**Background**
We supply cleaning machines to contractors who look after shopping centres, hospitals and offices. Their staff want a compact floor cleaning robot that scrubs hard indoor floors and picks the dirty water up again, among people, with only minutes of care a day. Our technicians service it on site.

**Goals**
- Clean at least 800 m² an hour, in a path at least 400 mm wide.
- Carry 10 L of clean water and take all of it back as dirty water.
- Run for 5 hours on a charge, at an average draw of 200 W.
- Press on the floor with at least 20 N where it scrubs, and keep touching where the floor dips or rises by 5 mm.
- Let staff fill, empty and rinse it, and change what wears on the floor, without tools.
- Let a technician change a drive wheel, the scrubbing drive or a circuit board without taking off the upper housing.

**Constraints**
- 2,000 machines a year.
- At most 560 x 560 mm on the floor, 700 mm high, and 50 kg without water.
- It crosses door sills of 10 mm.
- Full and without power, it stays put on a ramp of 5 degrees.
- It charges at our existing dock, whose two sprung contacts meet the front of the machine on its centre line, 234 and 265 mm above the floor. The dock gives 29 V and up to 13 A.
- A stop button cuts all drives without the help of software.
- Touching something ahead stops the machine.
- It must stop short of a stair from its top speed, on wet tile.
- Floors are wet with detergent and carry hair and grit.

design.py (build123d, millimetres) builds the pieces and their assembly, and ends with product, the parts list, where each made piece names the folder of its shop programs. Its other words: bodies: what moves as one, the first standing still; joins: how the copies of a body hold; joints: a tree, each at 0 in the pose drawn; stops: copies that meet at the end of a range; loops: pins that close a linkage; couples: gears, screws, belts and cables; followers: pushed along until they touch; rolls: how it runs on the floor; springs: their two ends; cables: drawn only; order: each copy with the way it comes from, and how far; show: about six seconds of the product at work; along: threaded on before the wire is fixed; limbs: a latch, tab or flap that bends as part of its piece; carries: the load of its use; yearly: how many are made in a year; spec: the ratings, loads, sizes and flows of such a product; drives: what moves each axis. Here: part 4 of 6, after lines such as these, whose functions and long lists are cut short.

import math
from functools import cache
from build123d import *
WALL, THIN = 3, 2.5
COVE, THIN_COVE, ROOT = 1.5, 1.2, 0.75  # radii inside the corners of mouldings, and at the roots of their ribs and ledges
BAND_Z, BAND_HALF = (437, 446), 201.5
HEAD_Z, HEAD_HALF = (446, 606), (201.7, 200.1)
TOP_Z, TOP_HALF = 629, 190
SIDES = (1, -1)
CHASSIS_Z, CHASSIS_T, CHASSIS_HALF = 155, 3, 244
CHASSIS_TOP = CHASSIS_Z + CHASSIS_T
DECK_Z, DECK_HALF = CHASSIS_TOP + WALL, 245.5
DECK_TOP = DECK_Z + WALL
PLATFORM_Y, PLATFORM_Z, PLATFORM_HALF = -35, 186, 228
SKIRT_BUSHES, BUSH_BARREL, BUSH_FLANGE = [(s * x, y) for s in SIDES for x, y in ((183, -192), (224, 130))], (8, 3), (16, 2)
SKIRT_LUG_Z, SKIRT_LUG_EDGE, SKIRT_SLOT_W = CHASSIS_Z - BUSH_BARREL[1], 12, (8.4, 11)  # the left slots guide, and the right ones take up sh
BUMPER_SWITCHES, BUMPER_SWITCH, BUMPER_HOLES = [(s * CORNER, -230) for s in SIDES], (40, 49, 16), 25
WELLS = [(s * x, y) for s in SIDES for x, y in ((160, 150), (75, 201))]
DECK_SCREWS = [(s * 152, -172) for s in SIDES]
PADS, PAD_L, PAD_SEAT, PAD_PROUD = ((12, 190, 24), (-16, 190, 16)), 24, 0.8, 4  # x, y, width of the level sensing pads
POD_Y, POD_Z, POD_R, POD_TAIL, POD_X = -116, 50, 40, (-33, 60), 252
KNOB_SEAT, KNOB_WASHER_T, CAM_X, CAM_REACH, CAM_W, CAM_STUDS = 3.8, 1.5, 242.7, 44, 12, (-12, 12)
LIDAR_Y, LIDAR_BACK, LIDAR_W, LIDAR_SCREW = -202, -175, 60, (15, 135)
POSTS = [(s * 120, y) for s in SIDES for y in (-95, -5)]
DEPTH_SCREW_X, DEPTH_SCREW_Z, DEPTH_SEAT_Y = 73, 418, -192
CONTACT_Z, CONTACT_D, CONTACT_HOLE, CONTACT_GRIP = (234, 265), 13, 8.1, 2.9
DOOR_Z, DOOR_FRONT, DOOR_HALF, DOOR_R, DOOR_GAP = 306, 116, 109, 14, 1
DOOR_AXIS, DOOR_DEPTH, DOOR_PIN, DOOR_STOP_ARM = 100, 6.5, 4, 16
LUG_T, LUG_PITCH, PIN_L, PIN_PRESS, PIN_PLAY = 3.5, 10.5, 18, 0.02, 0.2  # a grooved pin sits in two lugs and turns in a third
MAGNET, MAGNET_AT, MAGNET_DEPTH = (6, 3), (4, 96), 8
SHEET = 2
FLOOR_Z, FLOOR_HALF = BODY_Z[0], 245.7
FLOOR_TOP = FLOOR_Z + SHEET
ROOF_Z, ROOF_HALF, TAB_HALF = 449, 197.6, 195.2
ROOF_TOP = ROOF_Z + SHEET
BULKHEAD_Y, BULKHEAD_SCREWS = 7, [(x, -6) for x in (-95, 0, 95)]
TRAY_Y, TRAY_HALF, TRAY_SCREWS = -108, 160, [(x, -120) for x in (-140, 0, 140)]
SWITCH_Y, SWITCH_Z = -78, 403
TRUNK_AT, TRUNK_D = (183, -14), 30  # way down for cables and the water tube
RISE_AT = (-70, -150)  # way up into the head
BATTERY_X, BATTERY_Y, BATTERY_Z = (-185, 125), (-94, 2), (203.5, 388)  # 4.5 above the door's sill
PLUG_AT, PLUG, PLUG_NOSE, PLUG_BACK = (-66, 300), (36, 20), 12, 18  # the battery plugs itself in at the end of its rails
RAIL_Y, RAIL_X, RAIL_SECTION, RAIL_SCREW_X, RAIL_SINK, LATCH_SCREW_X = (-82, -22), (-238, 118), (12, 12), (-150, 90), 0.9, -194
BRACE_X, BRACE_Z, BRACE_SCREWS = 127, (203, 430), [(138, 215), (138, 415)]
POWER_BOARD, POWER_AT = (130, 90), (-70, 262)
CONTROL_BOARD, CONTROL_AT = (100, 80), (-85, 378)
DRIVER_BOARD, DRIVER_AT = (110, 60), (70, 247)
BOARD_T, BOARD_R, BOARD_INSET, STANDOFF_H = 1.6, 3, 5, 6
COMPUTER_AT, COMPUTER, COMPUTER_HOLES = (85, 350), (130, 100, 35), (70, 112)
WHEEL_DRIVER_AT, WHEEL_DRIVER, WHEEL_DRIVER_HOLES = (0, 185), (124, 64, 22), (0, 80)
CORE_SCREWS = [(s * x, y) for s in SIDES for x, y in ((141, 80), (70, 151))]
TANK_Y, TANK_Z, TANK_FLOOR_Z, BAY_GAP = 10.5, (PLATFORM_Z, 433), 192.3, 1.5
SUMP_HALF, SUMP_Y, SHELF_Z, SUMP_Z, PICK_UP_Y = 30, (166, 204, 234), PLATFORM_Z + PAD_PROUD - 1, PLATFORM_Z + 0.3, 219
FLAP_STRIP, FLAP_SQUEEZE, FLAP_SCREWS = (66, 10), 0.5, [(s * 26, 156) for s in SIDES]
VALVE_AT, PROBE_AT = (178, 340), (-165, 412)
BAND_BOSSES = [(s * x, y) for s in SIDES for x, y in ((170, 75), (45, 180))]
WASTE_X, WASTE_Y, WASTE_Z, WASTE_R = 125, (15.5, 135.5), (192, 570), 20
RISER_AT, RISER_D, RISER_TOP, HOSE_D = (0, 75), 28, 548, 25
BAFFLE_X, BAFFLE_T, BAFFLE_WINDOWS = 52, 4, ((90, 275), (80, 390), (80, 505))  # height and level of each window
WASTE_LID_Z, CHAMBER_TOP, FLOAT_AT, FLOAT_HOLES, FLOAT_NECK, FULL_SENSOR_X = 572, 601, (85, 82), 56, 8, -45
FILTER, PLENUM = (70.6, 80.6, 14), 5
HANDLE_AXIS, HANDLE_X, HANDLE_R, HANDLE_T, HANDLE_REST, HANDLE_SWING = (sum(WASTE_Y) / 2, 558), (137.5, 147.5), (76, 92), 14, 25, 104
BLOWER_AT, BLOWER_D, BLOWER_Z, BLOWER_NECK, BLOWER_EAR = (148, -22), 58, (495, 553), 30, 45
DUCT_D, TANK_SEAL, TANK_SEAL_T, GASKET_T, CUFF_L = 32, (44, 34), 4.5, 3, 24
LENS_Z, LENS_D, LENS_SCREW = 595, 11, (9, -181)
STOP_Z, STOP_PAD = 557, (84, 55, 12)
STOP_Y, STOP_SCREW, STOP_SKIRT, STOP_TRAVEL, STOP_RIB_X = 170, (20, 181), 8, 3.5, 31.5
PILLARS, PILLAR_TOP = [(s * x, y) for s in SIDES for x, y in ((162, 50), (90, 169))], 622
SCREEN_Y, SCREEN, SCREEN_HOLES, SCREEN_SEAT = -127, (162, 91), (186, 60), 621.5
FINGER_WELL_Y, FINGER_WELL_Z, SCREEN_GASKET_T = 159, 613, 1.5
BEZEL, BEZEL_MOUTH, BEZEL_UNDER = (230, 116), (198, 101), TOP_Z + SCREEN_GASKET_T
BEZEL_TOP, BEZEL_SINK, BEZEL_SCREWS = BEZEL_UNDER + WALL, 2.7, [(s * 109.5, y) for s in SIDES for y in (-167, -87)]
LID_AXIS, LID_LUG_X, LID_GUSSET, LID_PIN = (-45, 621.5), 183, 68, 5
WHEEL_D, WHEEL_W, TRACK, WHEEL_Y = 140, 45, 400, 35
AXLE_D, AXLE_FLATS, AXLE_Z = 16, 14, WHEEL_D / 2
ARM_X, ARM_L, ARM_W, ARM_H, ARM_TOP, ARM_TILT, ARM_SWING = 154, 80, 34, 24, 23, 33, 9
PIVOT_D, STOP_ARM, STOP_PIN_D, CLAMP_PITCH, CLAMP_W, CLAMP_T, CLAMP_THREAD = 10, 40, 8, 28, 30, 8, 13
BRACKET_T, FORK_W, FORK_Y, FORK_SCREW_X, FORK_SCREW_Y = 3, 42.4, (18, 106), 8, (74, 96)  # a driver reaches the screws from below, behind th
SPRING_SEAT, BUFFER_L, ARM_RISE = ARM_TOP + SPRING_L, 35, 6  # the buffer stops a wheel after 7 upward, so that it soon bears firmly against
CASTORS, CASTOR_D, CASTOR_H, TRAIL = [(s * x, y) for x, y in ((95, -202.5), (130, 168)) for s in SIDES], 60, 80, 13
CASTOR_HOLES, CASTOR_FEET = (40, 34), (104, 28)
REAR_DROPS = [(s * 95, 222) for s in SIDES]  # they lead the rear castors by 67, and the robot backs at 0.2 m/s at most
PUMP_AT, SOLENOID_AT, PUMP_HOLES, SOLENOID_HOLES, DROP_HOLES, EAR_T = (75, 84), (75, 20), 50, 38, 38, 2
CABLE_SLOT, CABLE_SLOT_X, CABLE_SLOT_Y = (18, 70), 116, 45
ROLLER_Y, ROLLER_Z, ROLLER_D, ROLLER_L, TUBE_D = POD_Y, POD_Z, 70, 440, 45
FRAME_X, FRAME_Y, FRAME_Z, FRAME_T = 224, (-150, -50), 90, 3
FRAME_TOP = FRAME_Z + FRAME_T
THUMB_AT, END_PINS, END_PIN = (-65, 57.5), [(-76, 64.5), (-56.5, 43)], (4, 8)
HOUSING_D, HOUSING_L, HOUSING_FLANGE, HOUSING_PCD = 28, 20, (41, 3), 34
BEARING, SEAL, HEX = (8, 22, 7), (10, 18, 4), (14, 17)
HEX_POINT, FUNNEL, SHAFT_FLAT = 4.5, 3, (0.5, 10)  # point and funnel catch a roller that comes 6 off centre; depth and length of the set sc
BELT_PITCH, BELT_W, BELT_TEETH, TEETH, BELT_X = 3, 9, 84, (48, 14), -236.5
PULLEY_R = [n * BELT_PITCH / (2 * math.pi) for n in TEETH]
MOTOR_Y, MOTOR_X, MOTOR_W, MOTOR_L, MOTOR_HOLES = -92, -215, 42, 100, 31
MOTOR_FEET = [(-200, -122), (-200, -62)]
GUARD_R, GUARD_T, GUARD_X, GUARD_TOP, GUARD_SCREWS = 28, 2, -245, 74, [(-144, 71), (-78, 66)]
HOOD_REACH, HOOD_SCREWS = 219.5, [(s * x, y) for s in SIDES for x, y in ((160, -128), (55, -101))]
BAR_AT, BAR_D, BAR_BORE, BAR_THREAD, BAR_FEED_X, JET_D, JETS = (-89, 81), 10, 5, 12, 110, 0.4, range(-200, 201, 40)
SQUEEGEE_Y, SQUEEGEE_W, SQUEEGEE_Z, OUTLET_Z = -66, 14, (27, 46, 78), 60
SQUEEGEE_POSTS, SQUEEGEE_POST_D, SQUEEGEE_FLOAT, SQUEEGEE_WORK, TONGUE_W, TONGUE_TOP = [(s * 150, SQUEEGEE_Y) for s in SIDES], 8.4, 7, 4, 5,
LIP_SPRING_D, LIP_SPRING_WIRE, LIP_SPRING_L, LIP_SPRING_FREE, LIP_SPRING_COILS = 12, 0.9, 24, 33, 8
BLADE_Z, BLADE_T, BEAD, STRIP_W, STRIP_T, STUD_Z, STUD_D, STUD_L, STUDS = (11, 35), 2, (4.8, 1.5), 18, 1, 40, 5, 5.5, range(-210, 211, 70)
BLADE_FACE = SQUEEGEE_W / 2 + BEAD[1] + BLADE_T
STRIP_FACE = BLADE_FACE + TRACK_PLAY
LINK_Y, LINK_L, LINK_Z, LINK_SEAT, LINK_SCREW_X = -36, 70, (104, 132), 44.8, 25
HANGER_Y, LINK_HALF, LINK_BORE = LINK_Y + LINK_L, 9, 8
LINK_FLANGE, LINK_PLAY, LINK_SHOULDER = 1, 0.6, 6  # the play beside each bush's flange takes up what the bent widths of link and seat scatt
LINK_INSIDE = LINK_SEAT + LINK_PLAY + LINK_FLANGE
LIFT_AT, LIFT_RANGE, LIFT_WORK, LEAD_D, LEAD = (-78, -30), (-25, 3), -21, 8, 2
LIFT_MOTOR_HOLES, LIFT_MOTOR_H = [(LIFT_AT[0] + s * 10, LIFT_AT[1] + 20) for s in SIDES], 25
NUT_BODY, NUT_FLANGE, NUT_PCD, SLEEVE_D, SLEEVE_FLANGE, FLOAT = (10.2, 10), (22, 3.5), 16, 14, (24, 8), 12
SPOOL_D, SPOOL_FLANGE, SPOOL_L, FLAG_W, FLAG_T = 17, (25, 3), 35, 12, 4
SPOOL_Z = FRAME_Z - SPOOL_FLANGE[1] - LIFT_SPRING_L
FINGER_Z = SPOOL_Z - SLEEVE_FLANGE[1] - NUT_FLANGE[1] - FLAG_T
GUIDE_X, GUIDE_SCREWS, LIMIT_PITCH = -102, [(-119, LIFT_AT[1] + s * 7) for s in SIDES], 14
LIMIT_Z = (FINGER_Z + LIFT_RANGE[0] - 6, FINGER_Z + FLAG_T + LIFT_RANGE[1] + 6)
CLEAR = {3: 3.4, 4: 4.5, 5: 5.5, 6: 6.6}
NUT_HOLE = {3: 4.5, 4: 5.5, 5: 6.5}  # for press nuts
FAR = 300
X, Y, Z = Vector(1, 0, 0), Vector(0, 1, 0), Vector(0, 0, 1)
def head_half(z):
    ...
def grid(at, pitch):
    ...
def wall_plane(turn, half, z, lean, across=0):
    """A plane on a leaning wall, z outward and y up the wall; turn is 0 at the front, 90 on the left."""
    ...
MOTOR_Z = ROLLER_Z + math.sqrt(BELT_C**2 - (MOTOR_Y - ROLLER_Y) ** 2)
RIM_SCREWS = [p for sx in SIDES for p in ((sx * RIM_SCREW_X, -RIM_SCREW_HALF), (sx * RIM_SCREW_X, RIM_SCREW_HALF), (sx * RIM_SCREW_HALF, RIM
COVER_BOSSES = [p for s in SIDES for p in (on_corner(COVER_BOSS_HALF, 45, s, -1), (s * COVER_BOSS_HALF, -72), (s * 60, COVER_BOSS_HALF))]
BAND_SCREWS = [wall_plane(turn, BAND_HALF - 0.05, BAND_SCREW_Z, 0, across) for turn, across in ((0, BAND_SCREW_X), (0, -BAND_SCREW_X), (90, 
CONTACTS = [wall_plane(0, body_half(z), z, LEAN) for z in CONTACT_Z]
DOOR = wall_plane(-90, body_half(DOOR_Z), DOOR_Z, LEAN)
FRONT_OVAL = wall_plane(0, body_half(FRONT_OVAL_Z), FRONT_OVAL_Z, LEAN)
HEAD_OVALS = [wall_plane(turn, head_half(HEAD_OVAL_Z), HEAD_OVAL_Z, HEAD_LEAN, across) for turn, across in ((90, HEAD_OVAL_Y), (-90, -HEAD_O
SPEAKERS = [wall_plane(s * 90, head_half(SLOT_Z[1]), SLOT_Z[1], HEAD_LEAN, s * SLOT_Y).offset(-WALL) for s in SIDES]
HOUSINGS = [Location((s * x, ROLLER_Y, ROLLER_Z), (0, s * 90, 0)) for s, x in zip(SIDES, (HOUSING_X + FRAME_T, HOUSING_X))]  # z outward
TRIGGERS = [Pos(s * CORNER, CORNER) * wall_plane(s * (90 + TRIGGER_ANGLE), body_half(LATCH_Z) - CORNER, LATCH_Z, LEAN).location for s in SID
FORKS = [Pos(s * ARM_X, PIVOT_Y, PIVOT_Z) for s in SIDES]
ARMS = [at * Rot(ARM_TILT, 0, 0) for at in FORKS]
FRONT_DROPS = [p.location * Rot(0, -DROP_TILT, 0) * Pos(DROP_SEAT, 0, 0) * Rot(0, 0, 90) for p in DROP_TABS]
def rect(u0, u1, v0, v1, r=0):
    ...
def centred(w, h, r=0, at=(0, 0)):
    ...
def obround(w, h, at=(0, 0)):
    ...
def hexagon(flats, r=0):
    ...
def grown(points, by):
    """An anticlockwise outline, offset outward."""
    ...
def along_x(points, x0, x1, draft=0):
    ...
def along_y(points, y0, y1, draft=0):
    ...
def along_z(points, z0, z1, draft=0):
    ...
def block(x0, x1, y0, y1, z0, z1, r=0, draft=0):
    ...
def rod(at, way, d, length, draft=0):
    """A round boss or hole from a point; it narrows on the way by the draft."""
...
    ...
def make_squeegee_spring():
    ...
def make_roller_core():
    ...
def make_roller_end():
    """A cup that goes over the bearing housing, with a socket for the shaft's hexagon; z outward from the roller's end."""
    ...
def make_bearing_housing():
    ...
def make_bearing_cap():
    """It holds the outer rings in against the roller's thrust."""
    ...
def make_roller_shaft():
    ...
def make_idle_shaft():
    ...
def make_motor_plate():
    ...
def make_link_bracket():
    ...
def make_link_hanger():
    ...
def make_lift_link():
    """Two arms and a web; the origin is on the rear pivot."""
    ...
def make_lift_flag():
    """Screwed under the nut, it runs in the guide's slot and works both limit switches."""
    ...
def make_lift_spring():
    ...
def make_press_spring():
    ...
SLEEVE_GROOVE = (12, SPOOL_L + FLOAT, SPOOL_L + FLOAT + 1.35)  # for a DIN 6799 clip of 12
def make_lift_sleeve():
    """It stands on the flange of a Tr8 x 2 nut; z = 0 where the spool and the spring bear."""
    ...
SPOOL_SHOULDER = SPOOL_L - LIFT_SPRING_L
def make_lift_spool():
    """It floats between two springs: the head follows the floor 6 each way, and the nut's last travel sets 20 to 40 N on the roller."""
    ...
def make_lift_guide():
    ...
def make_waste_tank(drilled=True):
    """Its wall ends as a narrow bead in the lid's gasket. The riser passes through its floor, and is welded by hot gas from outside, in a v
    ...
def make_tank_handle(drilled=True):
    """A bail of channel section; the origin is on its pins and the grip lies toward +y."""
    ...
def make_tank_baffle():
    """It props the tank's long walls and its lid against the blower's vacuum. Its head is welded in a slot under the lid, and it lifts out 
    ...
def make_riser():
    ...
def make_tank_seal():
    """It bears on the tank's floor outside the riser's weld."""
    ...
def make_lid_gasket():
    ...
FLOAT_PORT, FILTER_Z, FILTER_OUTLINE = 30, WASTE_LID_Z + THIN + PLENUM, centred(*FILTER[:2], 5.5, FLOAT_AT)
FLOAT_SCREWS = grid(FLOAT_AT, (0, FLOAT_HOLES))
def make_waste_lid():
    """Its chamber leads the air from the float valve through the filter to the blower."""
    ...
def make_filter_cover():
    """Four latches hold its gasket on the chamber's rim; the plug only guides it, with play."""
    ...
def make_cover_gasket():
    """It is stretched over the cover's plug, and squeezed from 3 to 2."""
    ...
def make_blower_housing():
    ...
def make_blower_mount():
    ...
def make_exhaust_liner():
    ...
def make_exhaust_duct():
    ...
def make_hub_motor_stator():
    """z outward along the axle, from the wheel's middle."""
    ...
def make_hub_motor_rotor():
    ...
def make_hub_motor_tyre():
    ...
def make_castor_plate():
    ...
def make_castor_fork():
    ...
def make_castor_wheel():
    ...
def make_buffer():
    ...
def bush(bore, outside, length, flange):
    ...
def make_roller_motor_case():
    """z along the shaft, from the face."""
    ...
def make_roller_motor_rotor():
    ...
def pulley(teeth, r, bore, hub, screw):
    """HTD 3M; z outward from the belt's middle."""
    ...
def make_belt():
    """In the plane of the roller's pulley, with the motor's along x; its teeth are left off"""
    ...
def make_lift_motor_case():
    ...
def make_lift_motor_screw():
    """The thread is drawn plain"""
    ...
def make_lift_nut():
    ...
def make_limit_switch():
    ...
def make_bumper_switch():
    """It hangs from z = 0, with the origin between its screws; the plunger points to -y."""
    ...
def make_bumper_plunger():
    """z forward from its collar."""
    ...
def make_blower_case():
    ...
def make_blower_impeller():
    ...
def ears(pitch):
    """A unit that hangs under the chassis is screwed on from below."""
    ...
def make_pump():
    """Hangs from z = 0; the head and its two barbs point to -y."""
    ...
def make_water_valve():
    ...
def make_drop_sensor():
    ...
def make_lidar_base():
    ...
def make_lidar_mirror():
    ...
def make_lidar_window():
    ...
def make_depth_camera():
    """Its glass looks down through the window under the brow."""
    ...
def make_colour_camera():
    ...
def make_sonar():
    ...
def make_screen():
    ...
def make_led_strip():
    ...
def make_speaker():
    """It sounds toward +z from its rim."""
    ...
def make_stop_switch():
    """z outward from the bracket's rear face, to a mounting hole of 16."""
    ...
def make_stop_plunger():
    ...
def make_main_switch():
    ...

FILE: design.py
def make_battery():
    (x0, x1), (z0, z1), (w, h) = BATTERY_X, BATTERY_Z, RAIL_SECTION
    with BuildPart() as battery:
        add(along_x(rect(*BATTERY_Y, z0, z1, 6), x0, x1))
        cut([block(x0, x1, y - w / 2 - 0.3, y + w / 2 + 0.3, z0, FLOOR_TOP + h) for y in RAIL_Y])
        add(block(LATCH_SCREW_X - 6, x0 + 1, RAIL_Y[0] - 8, RAIL_Y[0] + 8, FLOOR_TOP + h, FLOOR_TOP + h + 3, 2))
        cut(posts([LATCH_SCREW], CLEAR[4], z0, z1), along_x(centred(64, 26, 8, (sum(BATTERY_Y) / 2, z1 - 60)), x0, x0 + 22))
        cut(along_x(grown(centred(*PLUG, 2, PLUG_AT), 0.3), x1, x1 - PLUG_NOSE - 0.5, 8))
    return battery.part


def make_battery_socket():
    face, back = BATTERY_X[1], BRACE_X + SHEET
    with BuildPart() as socket:
        add(along_x(centred(*PLUG, 2, PLUG_AT), face, face - PLUG_NOSE, 8))
        add(along_x(grown(centred(*PLUG, 2, PLUG_AT), 4), face, BRACE_X))
        add(along_x(centred(*PLUG, 2, PLUG_AT), BRACE_X, back + PLUG_BACK))
        add([Pos(back, *PLUG_AT) * along_y([(0, s * PLUG[1] / 2), (0, s * (PLUG[1] / 2 + 1)), (9, s * PLUG[1] / 2)], -6, 6) for s in SIDES])  # sprung barbs
    return socket.part


def make_computer():
    """z outward from the tray."""
    w, h, d = COMPUTER
    with BuildPart() as computer:
        add(along_z(centred(w, h, 4), 0, d - 9))
        add([block(x - 1, x + 1, 5 - h / 2, h / 2 - 5, d - 9, d) for x in range(-56, 57, 8)])
        add(along_z(centred(COMPUTER_HOLES[0] + 14, COMPUTER_HOLES[1] + 12, 3), 0, 2))
        cut(posts(grid((0, 0), COMPUTER_HOLES), CLEAR[4], 0, 2))
    return computer.part


def make_wheel_driver():
    w, h, d = WHEEL_DRIVER
    with BuildPart() as driver:
        add(along_z(centred(w, h, 2), -d, 0))
        add(Rot(0, 0, 90) * ears(WHEEL_DRIVER_HOLES[1]))
    return driver.part


def make_tank_valve():
    """z forward from the tank's face."""
    return turned([(1.5, 16), (3, 16), (5, 12.5), (5, 3), (15, 3, 1), (15, 0), (10.02, 0), (10.02, -16), (2.3, -16), (2.3, -24), (1.5, -24)])


def make_valve_socket():
    """z forward from the bulkhead's rear face."""
    return turned([(5.03, 0), (6.2, -1.5), (7.8, -1.5), (8.4, 0), (7.95, 0), (7.95, SHEET), (10, SHEET), (10, 16), (2.3, 16), (2.3, 24), (1.5, 24), (1.5, 12), (5.03, 12)])


def make_pick_up():
    """It draws through the gaps between its feet."""
    with BuildPart() as foot:
        add(turned([(7, 0), (9, 0), (9, 5), (2.3, 5), (2.3, 14), (1.5, 14), (1.5, 3), (7, 3)]))
        cut([Rot(0, 0, a) * block(-10, 10, -3, 3, 0, 2) for a in (0, 90)])
    return foot.part


def make_level_probe():
    with BuildPart() as probe:
        add(turned([(0, 1.5), (10, 1.5), (10, 0), (8.02, 0), (8.02, -14), (0, -14)]))
        add(posts([(k * 4.5, 0) for k in (-1, 0, 1)], 2, 1, tank_face(PROBE_AT[1] - 10) - BULKHEAD_Y))
    return probe.part


def level_pad(x, y, w, grooves):
    """An electrode on a foam cushion, with a ramp toward the coming tank."""
    z0, z1, y0, y1 = PLATFORM_Z - PAD_SEAT, PLATFORM_Z + PAD_PROUD, y - PAD_L / 2, y + PAD_L / 2
    with BuildPart() as pad:
        add(along_z(centred(w - 0.4, PAD_L - 0.4, 1, (x, y)), z0, z1))
        keep(along_x([(y0, z0), (y1, z0), (y1, z1 - 2), (y1 - 4, z1), (y0, z1)], -FAR, FAR))
        for u in grooves:
            cut(along_z(obround(1.6, 20, (x + u, y)), z1 - 1, z1))
    return pad.part


def make_probe_contacts():
    return turned([(0, 0), (6.5, 0), (6.5, -1.5), (7.8, -1.5), (8.4, 0), (7.95, 0), (7.95, SHEET), (10, SHEET), (10, 9), (0, 9)])


def make_float_valve():
    """z = 0 on the lid's underside. The loose ball is drawn as one with its cage"""
    with BuildPart() as valve:
        add(turned([(0, -62), (22, -62), (22, 0), (FLOAT_PORT / 2 + 2.2, 0), (FLOAT_PORT / 2 + 2.1, -FLOAT_NECK), (13, -FLOAT_NECK), (13, -10), (20, -10), (20, -60), (0, -60)]))
        with BuildPart():  # its ears
            add(along_z(obround(12, FLOAT_HOLES + 12), -FLOAT_NECK - EAR_T, -FLOAT_NECK))
            cut(posts([(0, 0)], FLOAT_PORT, -FAR, 0), posts(grid((0, 0), (0, FLOAT_HOLES)), 3.9, -FAR, 0))
        cut([Rot(0, 0, a) * block(-30, 30, -6, 6, -56, -14) for a in (0, 60, 120)])
        with Locations((0, 0, -42.2)):
            Sphere(18)
    return valve.part


def make_filter_bag():
    r = RISER_D / 2
    return turned([(r - 0.4, -22), (r + 2, -22), (r + 2, -14), (24, -14), (24, -130), (44, -130, 6), (44, 22, 10), (0, 22), (0, 21), (43, 21, 9), (43, -129, 5), (25, -129), (25, -13), (r - 0.4, -13)])


def make_hose_barb():
    return turned([(1, -2), (2, -2), (2, 0), (4, 0), (4, 8), (2.3, 8), (2.3, 16), (1, 16)])


def grommet(w, length, t, collar=1.2):
    with BuildPart() as lining:
        add(along_z(obround(w + 6, length + 6), -1.2, t + collar))
        cut(along_z(rect(-FAR, FAR, -FAR, FAR), 0, t))
        add(along_z(obround(w, length), -1, t + 1))
        cut(along_z(obround(w - 2.4, length - 2.4), -2, t + collar))
    return lining.part


def make_cable_clip():
    """It hangs from z = 0."""
    with BuildPart() as clip:
        add(block(-5, 5, -6, 6, -1, 0, 1))
        add(along_y([(-2.5, -0.5), (-2.5, -5.5, 2), (2.5, -5.5, 2), (2.5, -0.5)], -3, 3))
        cut(rod((0, -6, -3), Y, 2.6, 12), block(-0.8, 0.8, -6, 6, -6, -3))
    return clip.part


def make_ring_terminal():
    with BuildPart() as terminal:
        add(tube(10, 4.3, 0, 0.8))
        add(block(3, 16, -2.5, 2.5, 0, 0.8))
        add(rod((10, 0, 2.3), X, 4.4, 8))
    return terminal.part


def make_standoff():
    with BuildPart() as standoff:
        add(along_z(hexagon(5.5), 0, STANDOFF_H))
        add(rod((0, 0, 0), -Z, 3, 5))
        cut(rod((0, 0, STANDOFF_H), -Z, 3, 5.2))
    return standoff.part


def make_shoulder_screw():
    """z = 0 under the shoulder."""
    top = LINK_SHOULDER + 4.5
    with BuildPart() as screw:
        add(turned([(0, top), (5, top, 0.5), (5, LINK_SHOULDER), (2.99, LINK_SHOULDER), (2.99, 0), (2.5, 0), (2.5, -9), (2, -9.5), (0, -9.5)]))
        cut(along_z(hexagon(3), top - 2.5, top))
    return screw.part


def screw(d, length, head, high, key):
    """A button, cap or pan head, with a hexagon socket of that key or else a cross."""
    dome = [(0.3 * head, high), (head / 2, 0.2 * high)] if high < 0.6 * d else [(head / 2, high, 0.25 * high)]
    with BuildPart() as bolt:
        add(turned([(0, high), *dome, (head / 2, 0), (d / 2, 0), (d / 2, 0.12 * d - length), (0.38 * d, -length), (0, -length)]))
        cut(along_z(hexagon(key), 0.35 * high, high) if key else [Rot(0, 0, a) * block(-1.7, 1.7, -0.4, 0.4, 0.3 * high, high) for a in (0, 90)])
    return bolt.part


def countersunk_screw(d, length, key):
    with BuildPart() as bolt:
        add(turned([(0, 0), (1.12 * d, 0), (d / 2, -0.62 * d), (d / 2, 0.1 * d - length), (0.4 * d, -length), (0, -length)]))
        cut(along_z(hexagon(key), -0.35 * d, 0) if key else [Rot(0, 0, a) * block(-1.6, 1.6, -0.4, 0.4, -0.35 * d, 0) for a in (0, 90)])
    return bolt.part


def make_thumb_screw():
    """DIN 464; the knurl is left off"""
    return turned([(0, 9.5), (8, 9.5, 0.5), (8, 6, 0.5), (4, 6), (4, 0), (2, 0), (2, -9.5), (1.5, -10), (0, -10)])


def set_screw(d, length, key):
    with BuildPart() as bolt:
        add(rod((0, 0, 0), -Z, d, length))
        cut(along_z(hexagon(key), -0.4 * length, 0))
    return bolt.part


def nut(d, flats, high):
    with BuildPart() as hexnut:
        add(along_z(hexagon(flats), 0, high))
        cut(rod((0, 0, 0), Z, d, high))
    return hexnut.part


PRESS_NUT, PRESS_SHANK = {3: (5.5, 3), 4: (7, 3.2), 5: (8, 4)}, 1.8  # across flats and high


def press_nut(d):
    """z = 0 on the sheet; its knurled shank is drawn as pressed in."""
    with BuildPart() as insert:
        add(along_z(hexagon(PRESS_NUT[d][0]), 0, PRESS_NUT[d][1]))
        add(rod((0, 0, 0), -Z, NUT_HOLE[d] + 0.04, PRESS_SHANK))
        cut(rod((0, 0, -PRESS_SHANK), Z, d, 10))
    return insert.part


def e_clip(groove, outside, t):
    with BuildPart() as clip:
        add(tube(outside, groove, 0, t))
        cut(along_z([(0, 0.42 * groove), (0, -0.42 * groove), (outside, -0.5 * groove), (outside, 0.5 * groove)], 0, t))
    return clip.part


def dowel(d, length):
    return turned([(0, 0), (0.4 * d, 0), (d / 2, 0.1 * d), (d / 2, length - 0.1 * d), (0.4 * d, length), (0, length)])


# ---- Places of the copies, by group. A screw's z points back to its driver.


def facing(at, way):
    return Plane(at, z_dir=way).location


def from_above(places, z):
    return [Pos(x, y, z) for x, y in places]


def from_below(places, z):
    return [Location((x, y, z), (180, 0, 0)) for x, y in places]


def on_tray(places, off):
    return [wall_plane(0, off - TRAY_Y, z, 0, x).location for x, z in places]


HANDS = dict(zip(("left", "right"), SIDES))
ARM_AT, HOUSING_AT = (dict(zip(HANDS, places)) for places in (ARMS, HOUSINGS))
CASTOR_AT = dict(zip((f"{end} {k}" for end in ("front", "rear") for k in HANDS), from_above(CASTORS, 0)))
DROP_AT = dict(zip((f"{row} {k} drop" for row in ("outer", "inner") for k in HANDS), FRONT_DROPS))
PLUNGER_AT = [facing((*at, CHASSIS_Z - BUMPER_SWITCH[2] / 2), -Y) for at in BUMPER_SWITCHES]
LINK_AT = {"lower": Pos(0, HANGER_Y, LINK_Z[0]), "upper": Pos(0, HANGER_Y, LINK_Z[1])}
WHEEL_AT = {k: Location((s * TRACK / 2, WHEEL_Y, AXLE_Z), (ARM_TILT, s * 90, 0)) for k, s in HANDS.items()}
MOTOR_AT = Location((MOTOR_X, MOTOR_Y, MOTOR_Z), (0, -90, 0))
BELT_AT = Plane((BELT_X, ROLLER_Y, ROLLER_Z), x_dir=(0, MOTOR_Y - ROLLER_Y, MOTOR_Z - ROLLER_Z), z_dir=-X).location
PULLEY_AT = [Location((BELT_X, y, z), (0, -90, 0)) for y, z in ((ROLLER_Y, ROLLER_Z), (MOTOR_Y, MOTOR_Z))]
LIMIT_AT = [Location((GUIDE_X - BRACKET_T, LIFT_AT[1], z), (0, -90, 90)) for z in LIMIT_Z]
ROLLER_AT = Location((0, ROLLER_Y, ROLLER_Z), (0, 90, 0))
OVAL_AT = dict(zip(("front", "left", "right", "rear"), (p.location for p in (FRONT_OVAL, *HEAD_OVALS))))
STRIP_AT = {s: Plane((0, SQUEEGEE_Y + s * STRIP_FACE, STUD_Z), x_dir=X * -s, z_dir=Y * s).location for s in SIDES}
BLADE_AT = {s: Plane((0, SQUEEGEE_Y + s * BLADE_FACE, 0), x_dir=X * s, z_dir=Y * -s).location for s in SIDES}
LUG_PIN = DOOR_HALF + LUG_T
CUFF_AT = [facing((0, SQUEEGEE_Y + 14 + CUFF_L, OUTLET_Z), -Y), Pos(*RISER_AT, PLATFORM_Z - 7 - CUFF_L)]
TERMINALS = [p.location * Location((0, 0, -CONTACT_GRIP), (180, 0, 180)) for p in CONTACTS]
KNOB_AT, CAM_AT = (Location((x, POD_Y, POD_Z), (0, 90, 90)) for x in (POD_X - THIN, CAM_X - SHEET))
CLIPS = [(s * 128, y) for s in SIDES for y in (118, 195)] + [(128, y) for y in (-50, -130)]

PLACES = {
    "Screw M4x8": {
        "lidar": [facing((x, LIDAR_BACK + CHASSIS_T, z), Y) for x, z in pair((0, LIDAR_SCREW[1]), 2 * LIDAR_SCREW[0])],
        "hanger": from_below(HANGER_SCREWS, CHASSIS_Z - BRACKET_T),
        "guide": from_below(GUIDE_SCREWS, CHASSIS_Z - BRACKET_T),
        "hood": from_below(HOOD_SCREWS, FRAME_Z - THIN),
        "motor plate": from_above(MOTOR_FEET, FRAME_TOP + SHEET),
        "tower": from_above(BULKHEAD_SCREWS + TRAY_SCREWS, FLOOR_TOP + SHEET),
        "brace front": on_tray(BRACE_SCREWS, 0),
        "brace rear": [facing((x, BULKHEAD_Y, z), Y) for x, z in BRACE_SCREWS],
        "computer": on_tray(grid(COMPUTER_AT, COMPUTER_HOLES), 2),
        "roof": from_above(BULKHEAD_SCREWS + TRAY_SCREWS, ROOF_TOP),
        "pillars": from_below(PILLARS, ROOF_Z),
        "core": from_above(CORE_SCREWS, ROOF_TOP + WALL),
        "blower": from_above(BLOWER_SCREWS, ROOF_TOP + WALL),
    },
    "Screw M4x10": {
        "wells": from_above(WELLS, DECK_Z),
        "skirt": from_below(SKIRT_BUSHES, SKIRT_LUG_Z - BUSH_FLANGE[1]),
        "link bracket": from_above(LINK_SCREWS, FRAME_TOP + BRACKET_T),
    },
    "Screw M4x12": {"rim": from_above(RIM_SCREWS + DECK_SCREWS, DECK_TOP)},
    "Screw M4x20": {"bumper": from_below(BUMPER_SCREWS, CHASSIS_Z - BUMPER_SWITCH[2])},
    "Screw M4x30": {"lift motor": from_below(LIFT_MOTOR_HOLES, CHASSIS_Z - LIFT_MOTOR_H)},
    "Battery screw": {"": from_above([LATCH_SCREW], FLOOR_TOP + RAIL_SECTION[1] + 3)},
    "Screw M5x8": {f"{k} castor": [at * p for p in from_above(grid((0, 0), CASTOR_HOLES), CASTOR_H + BRACKET_T)] for k, at in CASTOR_AT.items()},
    "Screw M5x10": {"castor feet": from_below(CASTOR_SCREWS, CHASSIS_Z - BRACKET_T), "forks": from_below(FORK_SCREWS, CHASSIS_Z - BRACKET_T)},
    "Clamp screw": {k: [at * p for p in from_below(CLAMP_SCREWS, -AXLE_FLATS / 2 - CLAMP_T)] for k, at in ARM_AT.items()},
    "Screw M6x10": {"post feet": from_below(POSTS, CHASSIS_Z), "post heads": from_above(POSTS, FLOOR_TOP), "spray bar": [facing((FRAME_X, *BAR_AT), X)]},
    "Bar plug": {"": [facing((-BAR_REACH, *BAR_AT), -X)]},
    "Screw M3x6": {
        "guard": [facing((-FRAME_X - WALL, y, z), -X) for y, z in GUARD_SCREWS],
        "motor": [facing((MOTOR_X - SHEET, y, z), -X) for y, z in MOTOR_SCREWS],
        "boards": on_tray(TRAY_STANDOFFS, STANDOFF_H + BOARD_T),
        "units": from_below(UNIT_SCREWS, CHASSIS_Z - EAR_T),
    },
    "Screw M3x8": {
        "head": from_above(pair((0, LENS_SCREW[1]), 2 * LENS_SCREW[0]) + pair((0, STOP_SCREW[1]), 2 * STOP_SCREW[0]), HEAD_Z[1]),
        **{k: [at * p for p in from_above(pair((0, 0), HOUSING_PCD), SHEET)] for k, at in HOUSING_AT.items()},
        **{k: [at * p for p in from_below(pair((0, 0), DROP_HOLES), -EAR_T)] for k, at in DROP_AT.items()},
    },
    "Screw M3x10": {"limits": [at * p for at in LIMIT_AT for p in from_above(pair((0, 0), LIMIT_PITCH), 6)]},
    "Screw M3x12": {"flag": from_below(grid(LIFT_AT, (0, NUT_PCD)), FINGER_Z)},
    "Thumb screw": {"": [facing((FRAME_X + FRAME_T, *THUMB_AT), X)]},
    "Band screw": {k: [p.location] for k, p in zip(("front left", "front right", "left", "right"), BAND_SCREWS)},
    "Rail screw": {"": from_above(RAIL_SCREWS, FLOOR_TOP + RAIL_SECTION[1] - RAIL_SINK)},
    "Countersunk screw": {"cover": from_above(PILLARS, TOP_Z - THIN), "contacts": [p.offset(CONTACT_SINK).location for p in CONTACTS]},
    "Contact nut": {k: [at * Pos(0, 0, 0.8 + 3.2 * n) for at in TERMINALS] for n, k in enumerate(("first", "lock"))},
    "Long tapping screw": {"squeegee": from_above(SQUEEGEE_POSTS, FRAME_TOP + 1), "cover": from_below(COVER_BOSSES, HEAD_Z[1] - WALL)},
    "Tapping screw": {
        "depth camera": [facing((x, DEPTH_SEAT_Y + 2, z), Y) for x, z in pair((0, DEPTH_SCREW_Z), 2 * DEPTH_SCREW_X)],
        "band": from_above(BAND_BOSSES, ROOF_TOP),
        "float": from_below(FLOAT_SCREWS, WASTE_LID_Z - FLOAT_NECK - EAR_T),
        "flap": from_above(FLAP_SCREWS, TANK_Z[1] - FLAP_SQUEEZE + STRIP_T),
        "screen": from_below(grid((0, SCREEN_Y), SCREEN_HOLES), SCREEN_SEAT - 1.5),
        "bezel": from_above(BEZEL_SCREWS, BEZEL_TOP - BEZEL_SINK),
        **{k: [facing(at, X * s) for at in latch_screws(s)] for k, s in HANDS.items()},
    },
    "Shoulder screw": {f"{k} {end}": [facing((s * LINK_SEAT, y, z), X * s) for z in LINK_Z] for end, y in (("rear", HANGER_Y), ("front", LINK_Y)) for k, s in HANDS.items()},
    "Lock nut": {f"{k} {end}": [facing((s * (LINK_SEAT - BRACKET_T), y, z), X * -s) for z in LINK_Z] for end, y in (("rear", HANGER_Y), ("front", LINK_Y)) for k, s in HANDS.items()},
    "Link bush": {f"{level} {k}": [at * facing((s * LINK_INSIDE, y, 0), X * -s) for y in (0, -LINK_L)] for level, at in LINK_AT.items() for k, s in HANDS.items()},
    "Arm bush": {f"{k} {s}": [at * facing((s * (ARM_W / 2 - 0.05), 0, 0), X * s)] for k, at in ARM_AT.items() for s in SIDES},
    "Bearing": {k: [at * Pos(0, 0, -n * BEARING[2]) for n in (2, 1)] for k, at in HOUSING_AT.items()},
    "Push-on washer": {**{s: [at * Pos(x, 0, STRIP_T) for x in STUDS] for s, at in STRIP_AT.items()}, "cam": [CAM_AT * at for at in from_below([(0, v) for v in CAM_STUDS], 0)]},
    "Press nut M3": {
        "Board tray-1": [facing((x, TRAY_Y + SHEET, z), Y) for x, z in TRAY_STANDOFFS],
        "Tower top-1": [facing(p.offset(TAB_HALF - BAND_HALF + 0.05 - SHEET).origin, -p.z_dir) for p in BAND_SCREWS],
        "Tower floor-1": [at * p for at in FRONT_DROPS for p in from_above(pair((0, 0), DROP_HOLES), SHEET)],
        "Stop bracket-1": from_below(pair((0, STOP_SCREW[1]), 2 * STOP_SCREW[0]), HEAD_Z[1] - WALL - SHEET),
    },
    "Press nut M4": {
        "Chassis-1": from_below(RIM_SCREWS + DECK_SCREWS + WELLS, CHASSIS_Z),
        **{f"Left arm cheek-{n}": [at * Pos(0, ARM_L, SPRING_SEAT + BRACKET_T)] for n, at in enumerate(ARMS, 1)},
        "Head frame-1": from_above(HOOD_SCREWS, FRAME_TOP) + from_below(MOTOR_FEET + LINK_SCREWS, FRAME_Z) + [facing((FRAME_X - FRAME_T, *THUMB_AT), -X)],
        "Tower floor-1": from_below(BULKHEAD_SCREWS + TRAY_SCREWS + RAIL_SCREWS + [LATCH_SCREW], FLOOR_Z),
        "Bulkhead-1": from_below(BULKHEAD_SCREWS, ROOF_Z - SHEET),
        "Board tray-1": from_below(TRAY_SCREWS, ROOF_Z - SHEET) + [facing((x, TRAY_Y + SHEET, z), Y) for x, z in grid(COMPUTER_AT, COMPUTER_HOLES)],
        "Tower brace-1": [facing((x, y, z), way) for y, way in ((TRAY_Y + 2 * SHEET, Y), (BULKHEAD_Y - 2 * SHEET, -Y)) for x, z in BRACE_SCREWS],
        "Tower top-1": from_below(CORE_SCREWS + BLOWER_SCREWS, ROOF_Z),
    },
    "Press nut M5": {"Chassis-1": from_above(FORK_SCREWS + CASTOR_SCREWS, CHASSIS_TOP)},
    "Standoff": {"boards": on_tray(TRAY_STANDOFFS, 0)},
    "Hinge pin": {"door": [facing(DOOR.from_local_coords((DOOR_AXIS, s * LUG_PIN, -depth)), DOOR.y_dir * -s) for s, depth in DOOR_PINS]},
    "Lid pin": {"lid": [facing((s * (LID_LUG_X + 3.2), *LID_AXIS), X * -s) for s in SIDES], "handle": [facing((s * HANDLE_X[1], *HANDLE_AXIS), X * -s) for s in SIDES]},
}


def every(piece):
    return [at for places in PLACES[piece].values() for at in places]


def copies(piece, *groups):
    """The names of a piece's copies in these groups."""
    keys = [key for key, places in PLACES[piece].items() for _ in places]
    return [f"{piece}-{k + 1}" for k, key in enumerate(keys) if key in groups]


def numbered(piece, count):
    return [f"{piece}-{k + 1}" for k in range(count)]


if __name__ == "__main__":
    def each(shape, places):
        return [at * shape for at in places]

    assembly = Compound(children=[
        Location() * make_chassis(),  # Chassis-1
        Location() * make_skirt(),  # Skirt-1
        *each(make_skirt_bush(), from_above(SKIRT_BUSHES, SKIRT_LUG_Z)),  # Skirt bush
        Location() * make_left_pod(),  # Left pod-1
        Location() * make_right_pod(),  # Right pod-1
        KNOB_AT * make_knob(),  # Knob-1
        KNOB_AT * Pos(0, 0, THIN - KNOB_SEAT) * make_knob_washer(),  # Knob washer-1
        CAM_AT * make_knob_cam(),  # Knob cam-1
        Location() * make_deck(),  # Deck-1
        Location() * make_front_shell(),  # Front shell-1
        Location() * make_door(),  # Door-1
        Location() * make_waist_band(),  # Waist band-1
        Location() * make_front_band(),  # Front band-1
        Location() * make_core(),  # Core-1
        Location() * make_clean_tank(),  # Clean tank-1
        Location() * make_clean_tank_floor(),  # Clean tank floor-1
        Location() * make_fill_flap(),  # Fill flap-1
        Pos(0, FLAP_SCREWS[0][1], TANK_Z[1] - FLAP_SQUEEZE) * make_flap_strip(),  # Flap strip-1
        Location() * make_left_tank_latch(),  # Left tank latch-1
        Location() * make_right_tank_latch(),  # Right tank latch-1
        *each(make_tank_trigger(), TRIGGERS),  # Tank trigger
        Location() * make_head_shell(),  # Head shell-1
        Location() * make_dark_panel(),  # Dark panel-1
        Location() * make_light_ring(),  # Light ring-1
        Location() * make_top_cover(),  # Top cover-1
        Location() * make_screen_bezel(),  # Screen bezel-1
        Pos(0, SCREEN_Y, BEZEL_UNDER - SCREEN_GASKET_T) * make_screen_gasket(),  # Screen gasket-1
        Pos(0, SCREEN_Y, TOP_Z) * make_bezel_gasket(),  # Bezel gasket-1
        Location() * make_lid(),  # Lid-1
        wall_plane(180, head_half(STOP_Z), STOP_Z, 0).location * make_stop_pad(),  # Stop pad-1
        *each(make_sonar_bezel(), OVAL_AT.values()),  # Sonar bezel
        *each(make_charging_contact(), [p.location for p in CONTACTS]),  # Charging contact
        *each(make_post(), from_above(POSTS, CHASSIS_TOP)),  # Post
        *each(make_pillar(), from_above(PILLARS, ROOF_TOP)),  # Pillar
        Location() * make_tower_floor(),  # Tower floor-1
        Location() * make_bulkhead(),  # Bulkhead-1
        Location() * make_board_tray(),  # Board tray-1
        Location() * make_tower_brace(),  # Tower brace-1
        Location() * make_tower_top(),  # Tower top-1
        *each(make_battery_rail(), [Pos(0, y, FLOOR_TOP + RAIL_SECTION[1] / 2) for y in RAIL_Y]),  # Battery rail
        Location() * make_stop_bracket(),  # Stop bracket-1
        on_tray([POWER_AT], STANDOFF_H)[0] * make_power_board(),  # Power board-1
        on_tray([CONTROL_AT], STANDOFF_H)[0] * make_controller_board(),  # Controller board-1

        on_tray([DRIVER_AT], STANDOFF_H)[0] * make_cleaning_driver_board(),  # Cleaning driver board-1
        *each(make_wheel_arm(), ARMS),  # Wheel arm
        *each(make_axle_clamp(), [at * Pos(0, ARM_L, -AXLE_FLATS / 2 - CLAMP_T) for at in ARMS]),  # Axle clamp
        *each(make_left_arm_cheek(), FORKS),  # Left arm cheek
        *each(make_right_arm_cheek(), FORKS),  # Right arm cheek
        *each(make_arm_pin(), [at * facing((s * FORK_W / 2, 0, 0), X * s) for at, s in zip(ARMS, SIDES)]),  # Arm pin
        *each(make_wheel_spring(), [at * Pos(0, ARM_L, ARM_TOP) for at in ARMS]),  # Wheel spring
        *each(make_castor_bracket(), CASTOR_AT.values()),  # Castor bracket
        Location() * make_head_frame(),  # Head frame-1
        Location() * make_end_plate(),  # End plate-1
        Location() * make_roller_hood(),  # Roller hood-1
        Pos(0, *BAR_AT) * make_spray_bar(),  # Spray bar-1
        Location() * make_squeegee_body(),  # Squeegee body-1
        BLADE_AT[-1] * make_squeegee_front_lip(),  # Squeegee front lip-1
        BLADE_AT[1] * make_squeegee_rear_lip(),  # Squeegee rear lip-1
        *each(make_squeegee_spring(), from_above(SQUEEGEE_POSTS, FRAME_Z - LIP_SPRING_L)),  # Squeegee spring
        Location() * make_belt_guard(),  # Belt guard-1
        *each(make_bearing_cap(), HOUSINGS),  # Bearing cap
        *each(make_lip_strip(), STRIP_AT.values()),  # Lip strip
        ROLLER_AT * make_roller_core(),  # Roller core-1
        *each(make_roller_end(), [Location((s * ROLLER_L / 2, ROLLER_Y, ROLLER_Z), (0, s * 90, 0)) for s in SIDES]),  # Roller end
        *each(make_bearing_housing(), HOUSINGS),  # Bearing housing
        HOUSINGS[0] * make_idle_shaft(),  # Idle shaft-1
        HOUSINGS[1] * make_roller_shaft(),  # Roller shaft-1
        Location() * make_motor_plate(),  # Motor plate-1
        Location() * make_link_bracket(),  # Link bracket-1
        Location() * make_link_hanger(),  # Link hanger-1
        *each(make_lift_link(), LINK_AT.values()),  # Lift link
        Pos(*LIFT_AT, FINGER_Z) * make_lift_flag(),  # Lift flag-1
        Pos(*LIFT_AT, SPOOL_Z) * make_lift_spring(),  # Lift spring-1
        Pos(*LIFT_AT, SPOOL_Z + SPOOL_SHOULDER) * make_press_spring(),  # Press spring-1
        Pos(*LIFT_AT, SPOOL_Z) * make_lift_sleeve(),  # Lift sleeve-1
        Pos(*LIFT_AT, SPOOL_Z) * make_lift_spool(),  # Lift spool-1
        Location() * make_lift_guide(),  # Lift guide-1
        Location() * make_waste_tank(),  # Waste tank-1
        Pos(0, *HANDLE_AXIS) * Rot(HANDLE_REST, 0, 0) * make_tank_handle(),  # Tank handle-1
        *each(make_tank_baffle(), [Plane((s * BAFFLE_X - BAFFLE_T / 2, sum(WASTE_Y) / 2, 0), x_dir=Y, z_dir=X).location for s in SIDES]),  # Tank baffle
        Pos(*RISER_AT) * make_riser(),  # Riser-1
        Pos(*RISER_AT, PLATFORM_Z + WALL) * make_tank_seal(),  # Tank seal-1
        Location() * make_lid_gasket(),  # Lid gasket-1
        Location() * make_waste_lid(),  # Waste lid-1
        Location() * make_filter_cover(),  # Filter cover-1
        Location() * make_cover_gasket(),  # Cover gasket-1
        Pos(*BLOWER_AT) * make_blower_housing(),  # Blower housing-1
        Pos(*BLOWER_AT) * make_blower_mount(),  # Blower mount-1
        Pos(*BLOWER_AT) * make_exhaust_liner(),  # Exhaust liner-1
        Pos(*BLOWER_AT) * make_exhaust_duct(),  # Exhaust duct-1
        *each(make_hub_motor_stator(), WHEEL_AT.values()),  # Hub motor stator
        *each(make_hub_motor_rotor(), WHEEL_AT.values()),  # Hub motor rotor
        *each(make_hub_motor_tyre(), WHEEL_AT.values()),  # Tyre
        *each(make_castor_plate(), CASTOR_AT.values()),  # Castor plate
        *each(make_castor_fork(), CASTOR_AT.values()),  # Castor fork
        *each(make_castor_wheel(), [at * facing((0, TRAIL, CASTOR_D / 2), X) for at in CASTOR_AT.values()]),  # Castor wheel
        *each(make_buffer(), [at * Pos(0, ARM_L, SPRING_SEAT) for at in ARMS]),  # Rubber buffer
        *each(bush(PIVOT_D, PIVOT_D + 2, 5, 18), every("Arm bush")),  # Arm bush
        *each(bush(6, 8, 4, 12), every("Link bush")),  # Link bush
        MOTOR_AT * make_roller_motor_case(),  # Roller motor case-1
        MOTOR_AT * make_roller_motor_rotor(),  # Roller motor rotor-1
        PULLEY_AT[0] * pulley(TEETH[0], PULLEY_R[0], BEARING[0], 0, 4),  # Roller pulley-1
        PULLEY_AT[1] * pulley(TEETH[1], PULLEY_R[1], 5, 7, 4),  # Motor pulley-1
        BELT_AT * make_belt(),  # Timing belt-1
        ROLLER_AT * tube(ROLLER_D, TUBE_D, -ROLLER_L / 2, ROLLER_L / 2),  # Roller brush sleeve-1
        *each(tube(12.5, BEARING[0], 0, BEARING[2]), every("Bearing")),  # Bearing inner ring
        *each(tube(BEARING[1], 12.56, 0, BEARING[2]), every("Bearing")),  # Bearing outer ring
        *each(tube(SEAL[1], SEAL[0], 1 - HOUSING_L, 1 - HOUSING_L + SEAL[2]), HOUSINGS),  # Lip seal
        Location() * make_lift_motor_case(),  # Lift motor case-1
        Pos(*LIFT_AT) * make_lift_motor_screw(),  # Lift screw-1
        Pos(*LIFT_AT, FINGER_Z + FLAG_T) * make_lift_nut(),  # Lift nut-1
        *each(make_limit_switch(), LIMIT_AT),  # Limit switch
        *each(make_bumper_switch(), from_above(BUMPER_SWITCHES, CHASSIS_Z)),  # Bumper switch
        *each(make_bumper_plunger(), PLUNGER_AT),  # Bumper plunger
        Pos(*BLOWER_AT) * make_blower_case(),  # Blower case-1
        Pos(*BLOWER_AT) * make_blower_impeller(),  # Blower impeller-1
        Pos(*PUMP_AT, CHASSIS_Z) * make_pump(),  # Pump-1
        Pos(*SOLENOID_AT, CHASSIS_Z) * make_water_valve(),  # Water valve-1
        *each(make_drop_sensor(), FRONT_DROPS + from_above(REAR_DROPS, CHASSIS_Z)),  # Drop sensor
        Location() * make_lidar_base(),  # Lidar base-1
        Location() * make_lidar_mirror(),  # Lidar mirror-1
        Pos(0, LIDAR_Y) * make_lidar_window(),  # Lidar window-1
        Location() * make_depth_camera(),  # Depth camera-1
        Location() * make_colour_camera(),  # Colour camera-1
        *each(make_sonar(), OVAL_AT.values()),  # Ultrasonic sensor
        Location() * make_screen(),  # Touchscreen-1
        Location() * make_led_strip(),  # LED strip-1
        *each(make_speaker(), [p.location for p in SPEAKERS]),  # Speaker
        facing((0, STOP_Y + SHEET, STOP_Z), Y) * make_stop_switch(),  # Emergency stop button-1
        facing((0, STOP_Y + SHEET, STOP_Z), Y) * make_stop_plunger(),  # Stop plunger-1
        facing((0, STOP_Y, STOP_Z), -Y) * nut(16, 19, 3),  # Panel nut-1
        wall_plane(-90, TRAY_HALF, SWITCH_Z, 0, -SWITCH_Y).location * make_main_switch(),  # Main switch-1
        Location() * make_battery(),  # Battery-1
        Location() * make_battery_socket(),  # Battery socket-1
        on_tray([COMPUTER_AT], 0)[0] * make_computer(),  # Navigation computer-1
        Pos(*WHEEL_DRIVER_AT, CHASSIS_Z) * make_wheel_driver(),  # Wheel driver-1
        facing((VALVE_AT[0], tank_face(VALVE_AT[1] - 15), VALVE_AT[1]), -Y) * make_tank_valve(),  # Tank valve-1
        facing((VALVE_AT[0], BULKHEAD_Y, VALVE_AT[1]), -Y) * make_valve_socket(),  # Valve socket-1
        Pos(0, PICK_UP_Y, SUMP_Z + THIN) * make_pick_up(),  # Pick-up-1
        facing((PROBE_AT[0], tank_face(PROBE_AT[1] - 10), PROBE_AT[1]), -Y) * make_level_probe(),  # Level probe-1
        facing((PROBE_AT[0], BULKHEAD_Y, PROBE_AT[1]), -Y) * make_probe_contacts(),  # Probe contacts-1
        Location() * level_pad(*PADS[0], (-4, 4)),  # Wide level pad-1
        Location() * level_pad(*PADS[1], ()),  # Narrow level pad-1
        Pos(FULL_SENSOR_X, 0, ROOF_TOP) * along_x([(-16, 0), (6, 0), (6, 30), (11, 36), (11, 70), (0, 70), (0, 4), (-16, 4)], -12, 12),  # Waste level sensor-1
        Pos(0, PLATFORM_HALF + COVE + 7, DECK_TOP) * along_z(centred(44, 14, 3), 0, 18),  # Rear infrared sensor-1
        Pos(*FLOAT_AT, WASTE_LID_Z) * make_float_valve(),  # Float valve-1
        Location() * along_z(FILTER_OUTLINE, FILTER_Z, FILTER_Z + FILTER[2]),  # HEPA filter-1
        Pos(*RISER_AT, RISER_TOP) * make_filter_bag(),  # Filter bag-1
        Pos(BAR_FEED_X, BAR_AT[0], BAR_AT[1] + BAR_D / 2) * make_hose_barb(),  # Hose barb-1
        *each(tube(HOSE_D + 5, HOSE_D - 0.8, 0, CUFF_L), CUFF_AT),  # Hose cuff
        *each(grommet(*CABLE_SLOT, CHASSIS_T), from_above(pair((0, CABLE_SLOT_Y), 2 * CABLE_SLOT_X), CHASSIS_Z)),  # Slot grommet
        Pos(*TRUNK_AT, FLOOR_Z) * grommet(TRUNK_D, TRUNK_D, SHEET),  # Trunk grommet-1
        on_tray([TRAY_WAY_AT], -SHEET)[0] * grommet(*TRAY_WAY, SHEET),  # Tray grommet-1
        Pos(*RISE_AT, ROOF_Z) * grommet(*RISE, SHEET, RISE_COLLAR),  # Roof grommet-1
        *each(make_cable_clip(), from_above(CLIPS, CHASSIS_Z)),  # Cable clip
        *each(make_ring_terminal(), TERMINALS),  # Ring terminal
        DOOR.location * Pos(*MAGNET_AT, -MAGNET_DEPTH) * turned(rect(0, MAGNET[0] / 2, 0, MAGNET[1])),  # Door magnet-1
        *each(tube(11.5, STUD_D - 0.2, 0, 0.3), every("Push-on washer")),  # Push-on washer
        *each(make_standoff(), every("Standoff")),  # Standoff
        *each(make_shoulder_screw(), every("Shoulder screw")),  # Shoulder screw
        *each(screw(3, 6, 5.7, 1.65, 2), every("Screw M3x6")),  # Screw M3x6
        *each(screw(3, 8, 5.7, 1.65, 2), every("Screw M3x8")),  # Screw M3x8
        *each(screw(3, 10, 5.7, 1.65, 2), every("Screw M3x10")),  # Screw M3x10
        *each(screw(3, 12, 5.7, 1.65, 2), every("Screw M3x12")),  # Screw M3x12
        *each(screw(4, 8, 7.6, 2.2, 2.5), every("Screw M4x8")),  # Screw M4x8
        *each(screw(4, 10, 7.6, 2.2, 2.5), every("Screw M4x10")),  # Screw M4x10
        *each(screw(4, 12, 7.6, 2.2, 2.5), every("Screw M4x12")),  # Screw M4x12
        *each(screw(4, 20, 7.6, 2.2, 2.5), every("Screw M4x20")),  # Screw M4x20
        *each(screw(4, 30, 7.6, 2.2, 2.5), every("Screw M4x30")),  # Screw M4x30
        *each(screw(4, 20, 7, 4, 3), every("Battery screw")),  # Battery screw
        *each(screw(5, 8, 9.5, 2.75, 3), every("Screw M5x8")),  # Screw M5x8
        *each(screw(5, 10, 9.5, 2.75, 3), every("Screw M5x10")),  # Screw M5x10
        *each(screw(5, 20, 8.5, 5, 4), every("Clamp screw")),  # Clamp screw
        *each(screw(6, 10, 10.5, 3.3, 4), every("Screw M6x10")),  # Screw M6x10
        *each(screw(6, 10, 10, 6, 5), every("Bar plug")),  # Bar plug
        *each(screw(3.5, 9.5, 6.6, 2.6, 0), every("Tapping screw")),  # Tapping screw
        *each(screw(3.5, 13, 6.6, 2.6, 0), every("Long tapping screw")),  # Long tapping screw
        *each(make_thumb_screw(), every("Thumb screw")),  # Thumb screw
        *each(dowel(*END_PIN), [facing((FRAME_X - FRAME_T, y, z), X) for y, z in END_PINS]),  # End plate pin
        *each(tube(12, 4.3, 0, 1), from_above(SQUEEGEE_POSTS, FRAME_TOP)),  # Post washer
        *each(countersunk_screw(3, 10, 0), every("Band screw")),  # Band screw
        *each(countersunk_screw(4, 12, 2.5), every("Countersunk screw")),  # Countersunk screw
        *each(countersunk_screw(4, 16, 2.5), every("Rail screw")),  # Rail screw
        *each(set_screw(4, 5, 2), [PULLEY_AT[0] * facing((BEARING[0] / 2 - SHAFT_FLAT[0] + 5, 0, 0), X), PULLEY_AT[1] * facing((7.5 - SHAFT_FLAT[0], 0, -9.5), X)]),  # Set screw
        *each(nut(4, 7, 3.2), every("Contact nut")),  # Contact nut
        *each(nut(5, 8, 4.7), every("Lock nut")),  # Lock nut
        *each(press_nut(3), every("Press nut M3")),  # Press nut M3
        *each(press_nut(4), every("Press nut M4")),  # Press nut M4
        *each(press_nut(5), every("Press nut M5")),  # Press nut M5
        *each(e_clip(8, 16, 1), [at * facing((-s * (FORK_W / 2 + 0.15), 0, 0), X * -s) for at, s in zip(ARMS, SIDES)]),  # Pin clip
        *each(e_clip(6, 12, 0.7), [at * Pos(0, 0, 0.05) for at in HOUSINGS]),  # Shaft clip
        Pos(*LIFT_AT, SPOOL_Z + SLEEVE_GROOVE[1]) * e_clip(12, 23, 1.3),  # Sleeve clip-1
        *each(dowel(STOP_PIN_D, 45), [at * facing((-22.5, STOP_ARM, 0), X) for at in ARMS]),  # Stop pin
        *each(dowel(DOOR_PIN, PIN_L), every("Hinge pin")),  # Hinge pin
        *each(dowel(LID_PIN, PIN_L), every("Lid pin")),  # Lid pin
    ])

# ---- Pieces

WHITE, BLACK, SMOKED = "#dcdbe2 plastic", "black plastic", "#4a4a53 plastic"
PAINTED, STAINLESS, ZINC = "black paint", "stainless steel", "zinc steel"
MADE = {
    "Skirt": ("PC-ABS", WHITE), "Left pod": ("PC", SMOKED), "Right pod": ("PC", SMOKED), "Knob": ("acetal (POM)", "#d68c50 plastic"), "Deck": ("ABS", BLACK),
    "Skirt bush": ("stainless steel 303", STAINLESS), "Knob washer": ("foam", "black foam"), "Knob cam": ("stainless steel 304", STAINLESS), "Front band": ("ABS", "#42424a plastic"), "Tank trigger": ("PC", WHITE),
    "Front shell": ("PC-ABS", WHITE), "Door": ("PC-ABS", WHITE), "Waist band": ("ABS", "#42424a plastic"), "Core": ("ABS", BLACK),
    "Clean tank": ("ABS", WHITE), "Clean tank floor": ("ABS", WHITE), "Fill flap": ("silicone", WHITE), "Flap strip": ("stainless steel 304", STAINLESS), "Left tank latch": ("ABS", WHITE), "Right tank latch": ("ABS", WHITE),
    "Head shell": ("PC-ABS", WHITE), "Dark panel": ("PC", "#38373f plastic"), "Light ring": ("PC", "#f3f3d0 plastic"), "Top cover": ("PC-ABS", WHITE), "Lid": ("PC-ABS", WHITE),
    "Stop pad": ("ABS", "#d6763a plastic"), "Sonar bezel": ("ABS", "#cfced7 plastic"), "Charging contact": ("brass C360", "copper"),
    "Chassis": ("steel DC01", PAINTED), "Tower floor": ("steel DC01", PAINTED), "Bulkhead": ("steel DC01", PAINTED), "Tower top": ("steel DC01", ZINC),
    "Board tray": ("aluminium 5052-H32", "aluminium"), "Tower brace": ("aluminium 5052-H32", "aluminium"),
    "Post": ("free-cutting steel 11SMnPb30", "blackened steel"), "Pillar": ("aluminium 6061-T6", "aluminium"), "Battery rail": ("acetal (POM)", "white plastic"), "Stop bracket": ("steel DC01", ZINC),
    "Power board": ("FR4", "green"), "Controller board": ("FR4", "green"), "Cleaning driver board": ("FR4", "green"),
    "Wheel arm": ("aluminium A380", "aluminium"), "Axle clamp": ("mild steel S235", ZINC), "Left arm cheek": ("steel DC01", ZINC), "Right arm cheek": ("steel DC01", ZINC), "Arm pin": ("stainless steel 303", STAINLESS),
    "Wheel spring": ("stainless steel 304", STAINLESS), "Castor bracket": ("steel DC01", ZINC),
    "Head frame": ("stainless steel 304", STAINLESS), "Roller hood": ("PP-GF30", "dark grey plastic"), "Spray bar": ("stainless steel 304", STAINLESS), "Squeegee body": ("PP-GF30", BLACK),
    "Squeegee front lip": ("rubber NBR", "#1690b0 rubber"), "Squeegee rear lip": ("rubber NBR", "#1690b0 rubber"),
    "Lip strip": ("stainless steel 304", STAINLESS), "Roller core": ("aluminium 6063-T6", "aluminium"), "Roller end": ("ABS", "#d68c50 plastic"), "Bearing housing": ("aluminium 6061-T6", "aluminium"), "Roller shaft": ("stainless steel 303", STAINLESS),
    "End plate": ("stainless steel 304", STAINLESS), "Idle shaft": ("stainless steel 303", STAINLESS), "Bearing cap": ("stainless steel 304", STAINLESS), "Belt guard": ("ABS", BLACK),
    "Squeegee spring": ("stainless steel 304", STAINLESS), "Press spring": ("stainless steel 304", STAINLESS),
    "Motor plate": ("stainless steel 304", STAINLESS), "Link bracket": ("steel DC01", ZINC), "Link hanger": ("steel DC01", ZINC), "Lift link": ("steel DC01", ZINC),
    "Lift flag": ("stainless steel 304", STAINLESS), "Lift spring": ("stainless steel 304", STAINLESS), "Lift guide": ("steel DC01", ZINC),
    "Lift sleeve": ("stainless steel 303", STAINLESS), "Lift spool": ("acetal (POM)", "white plastic"),
    "Waste tank": ("PP", "#8a8d92 plastic"), "Tank baffle": ("PP", "#8a8d92 plastic"), "Riser": ("PP", "grey plastic"), "Tank seal": ("foam", "black foam"), "Lid gasket": ("foam", "black foam"),
    "Tank handle": ("PA6-GF30", "#d68c50 plastic"), "Screen bezel": ("PC-ABS", WHITE), "Screen gasket": ("foam", "black foam"), "Bezel gasket": ("foam", "black foam"), "Waste lid": ("PP", "dark grey plastic"), "Filter cover": ("PP", "#d68c50 plastic"), "Cover gasket": ("foam", "black foam"),
    "Blower housing": ("ABS", BLACK), "Blower mount": ("rubber EPDM", "black rubber"), "Exhaust liner": ("foam", "grey foam"), "Exhaust duct": ("PVC", BLACK),
}


def thread(male, d, start, end, pitch=None):
    return {"male": male, "d": d, "pitch": pitch or PITCH[d], "from": list(start), "to": list(end)}


def tapped(d, places, z0, z1):
    return [thread(False, d, (x, y, z0), (x, y, z1)) for x, y in places]


def unit(name, material, finish, grams, threads=(), **more):
    return {"bought": name, "material": material, "finish": finish, "grams": grams, **({"threads": list(threads)} if threads else {}), **more}


def standard(name):
    return {"bought": name, "material": STAINLESS, "finish": STAINLESS}
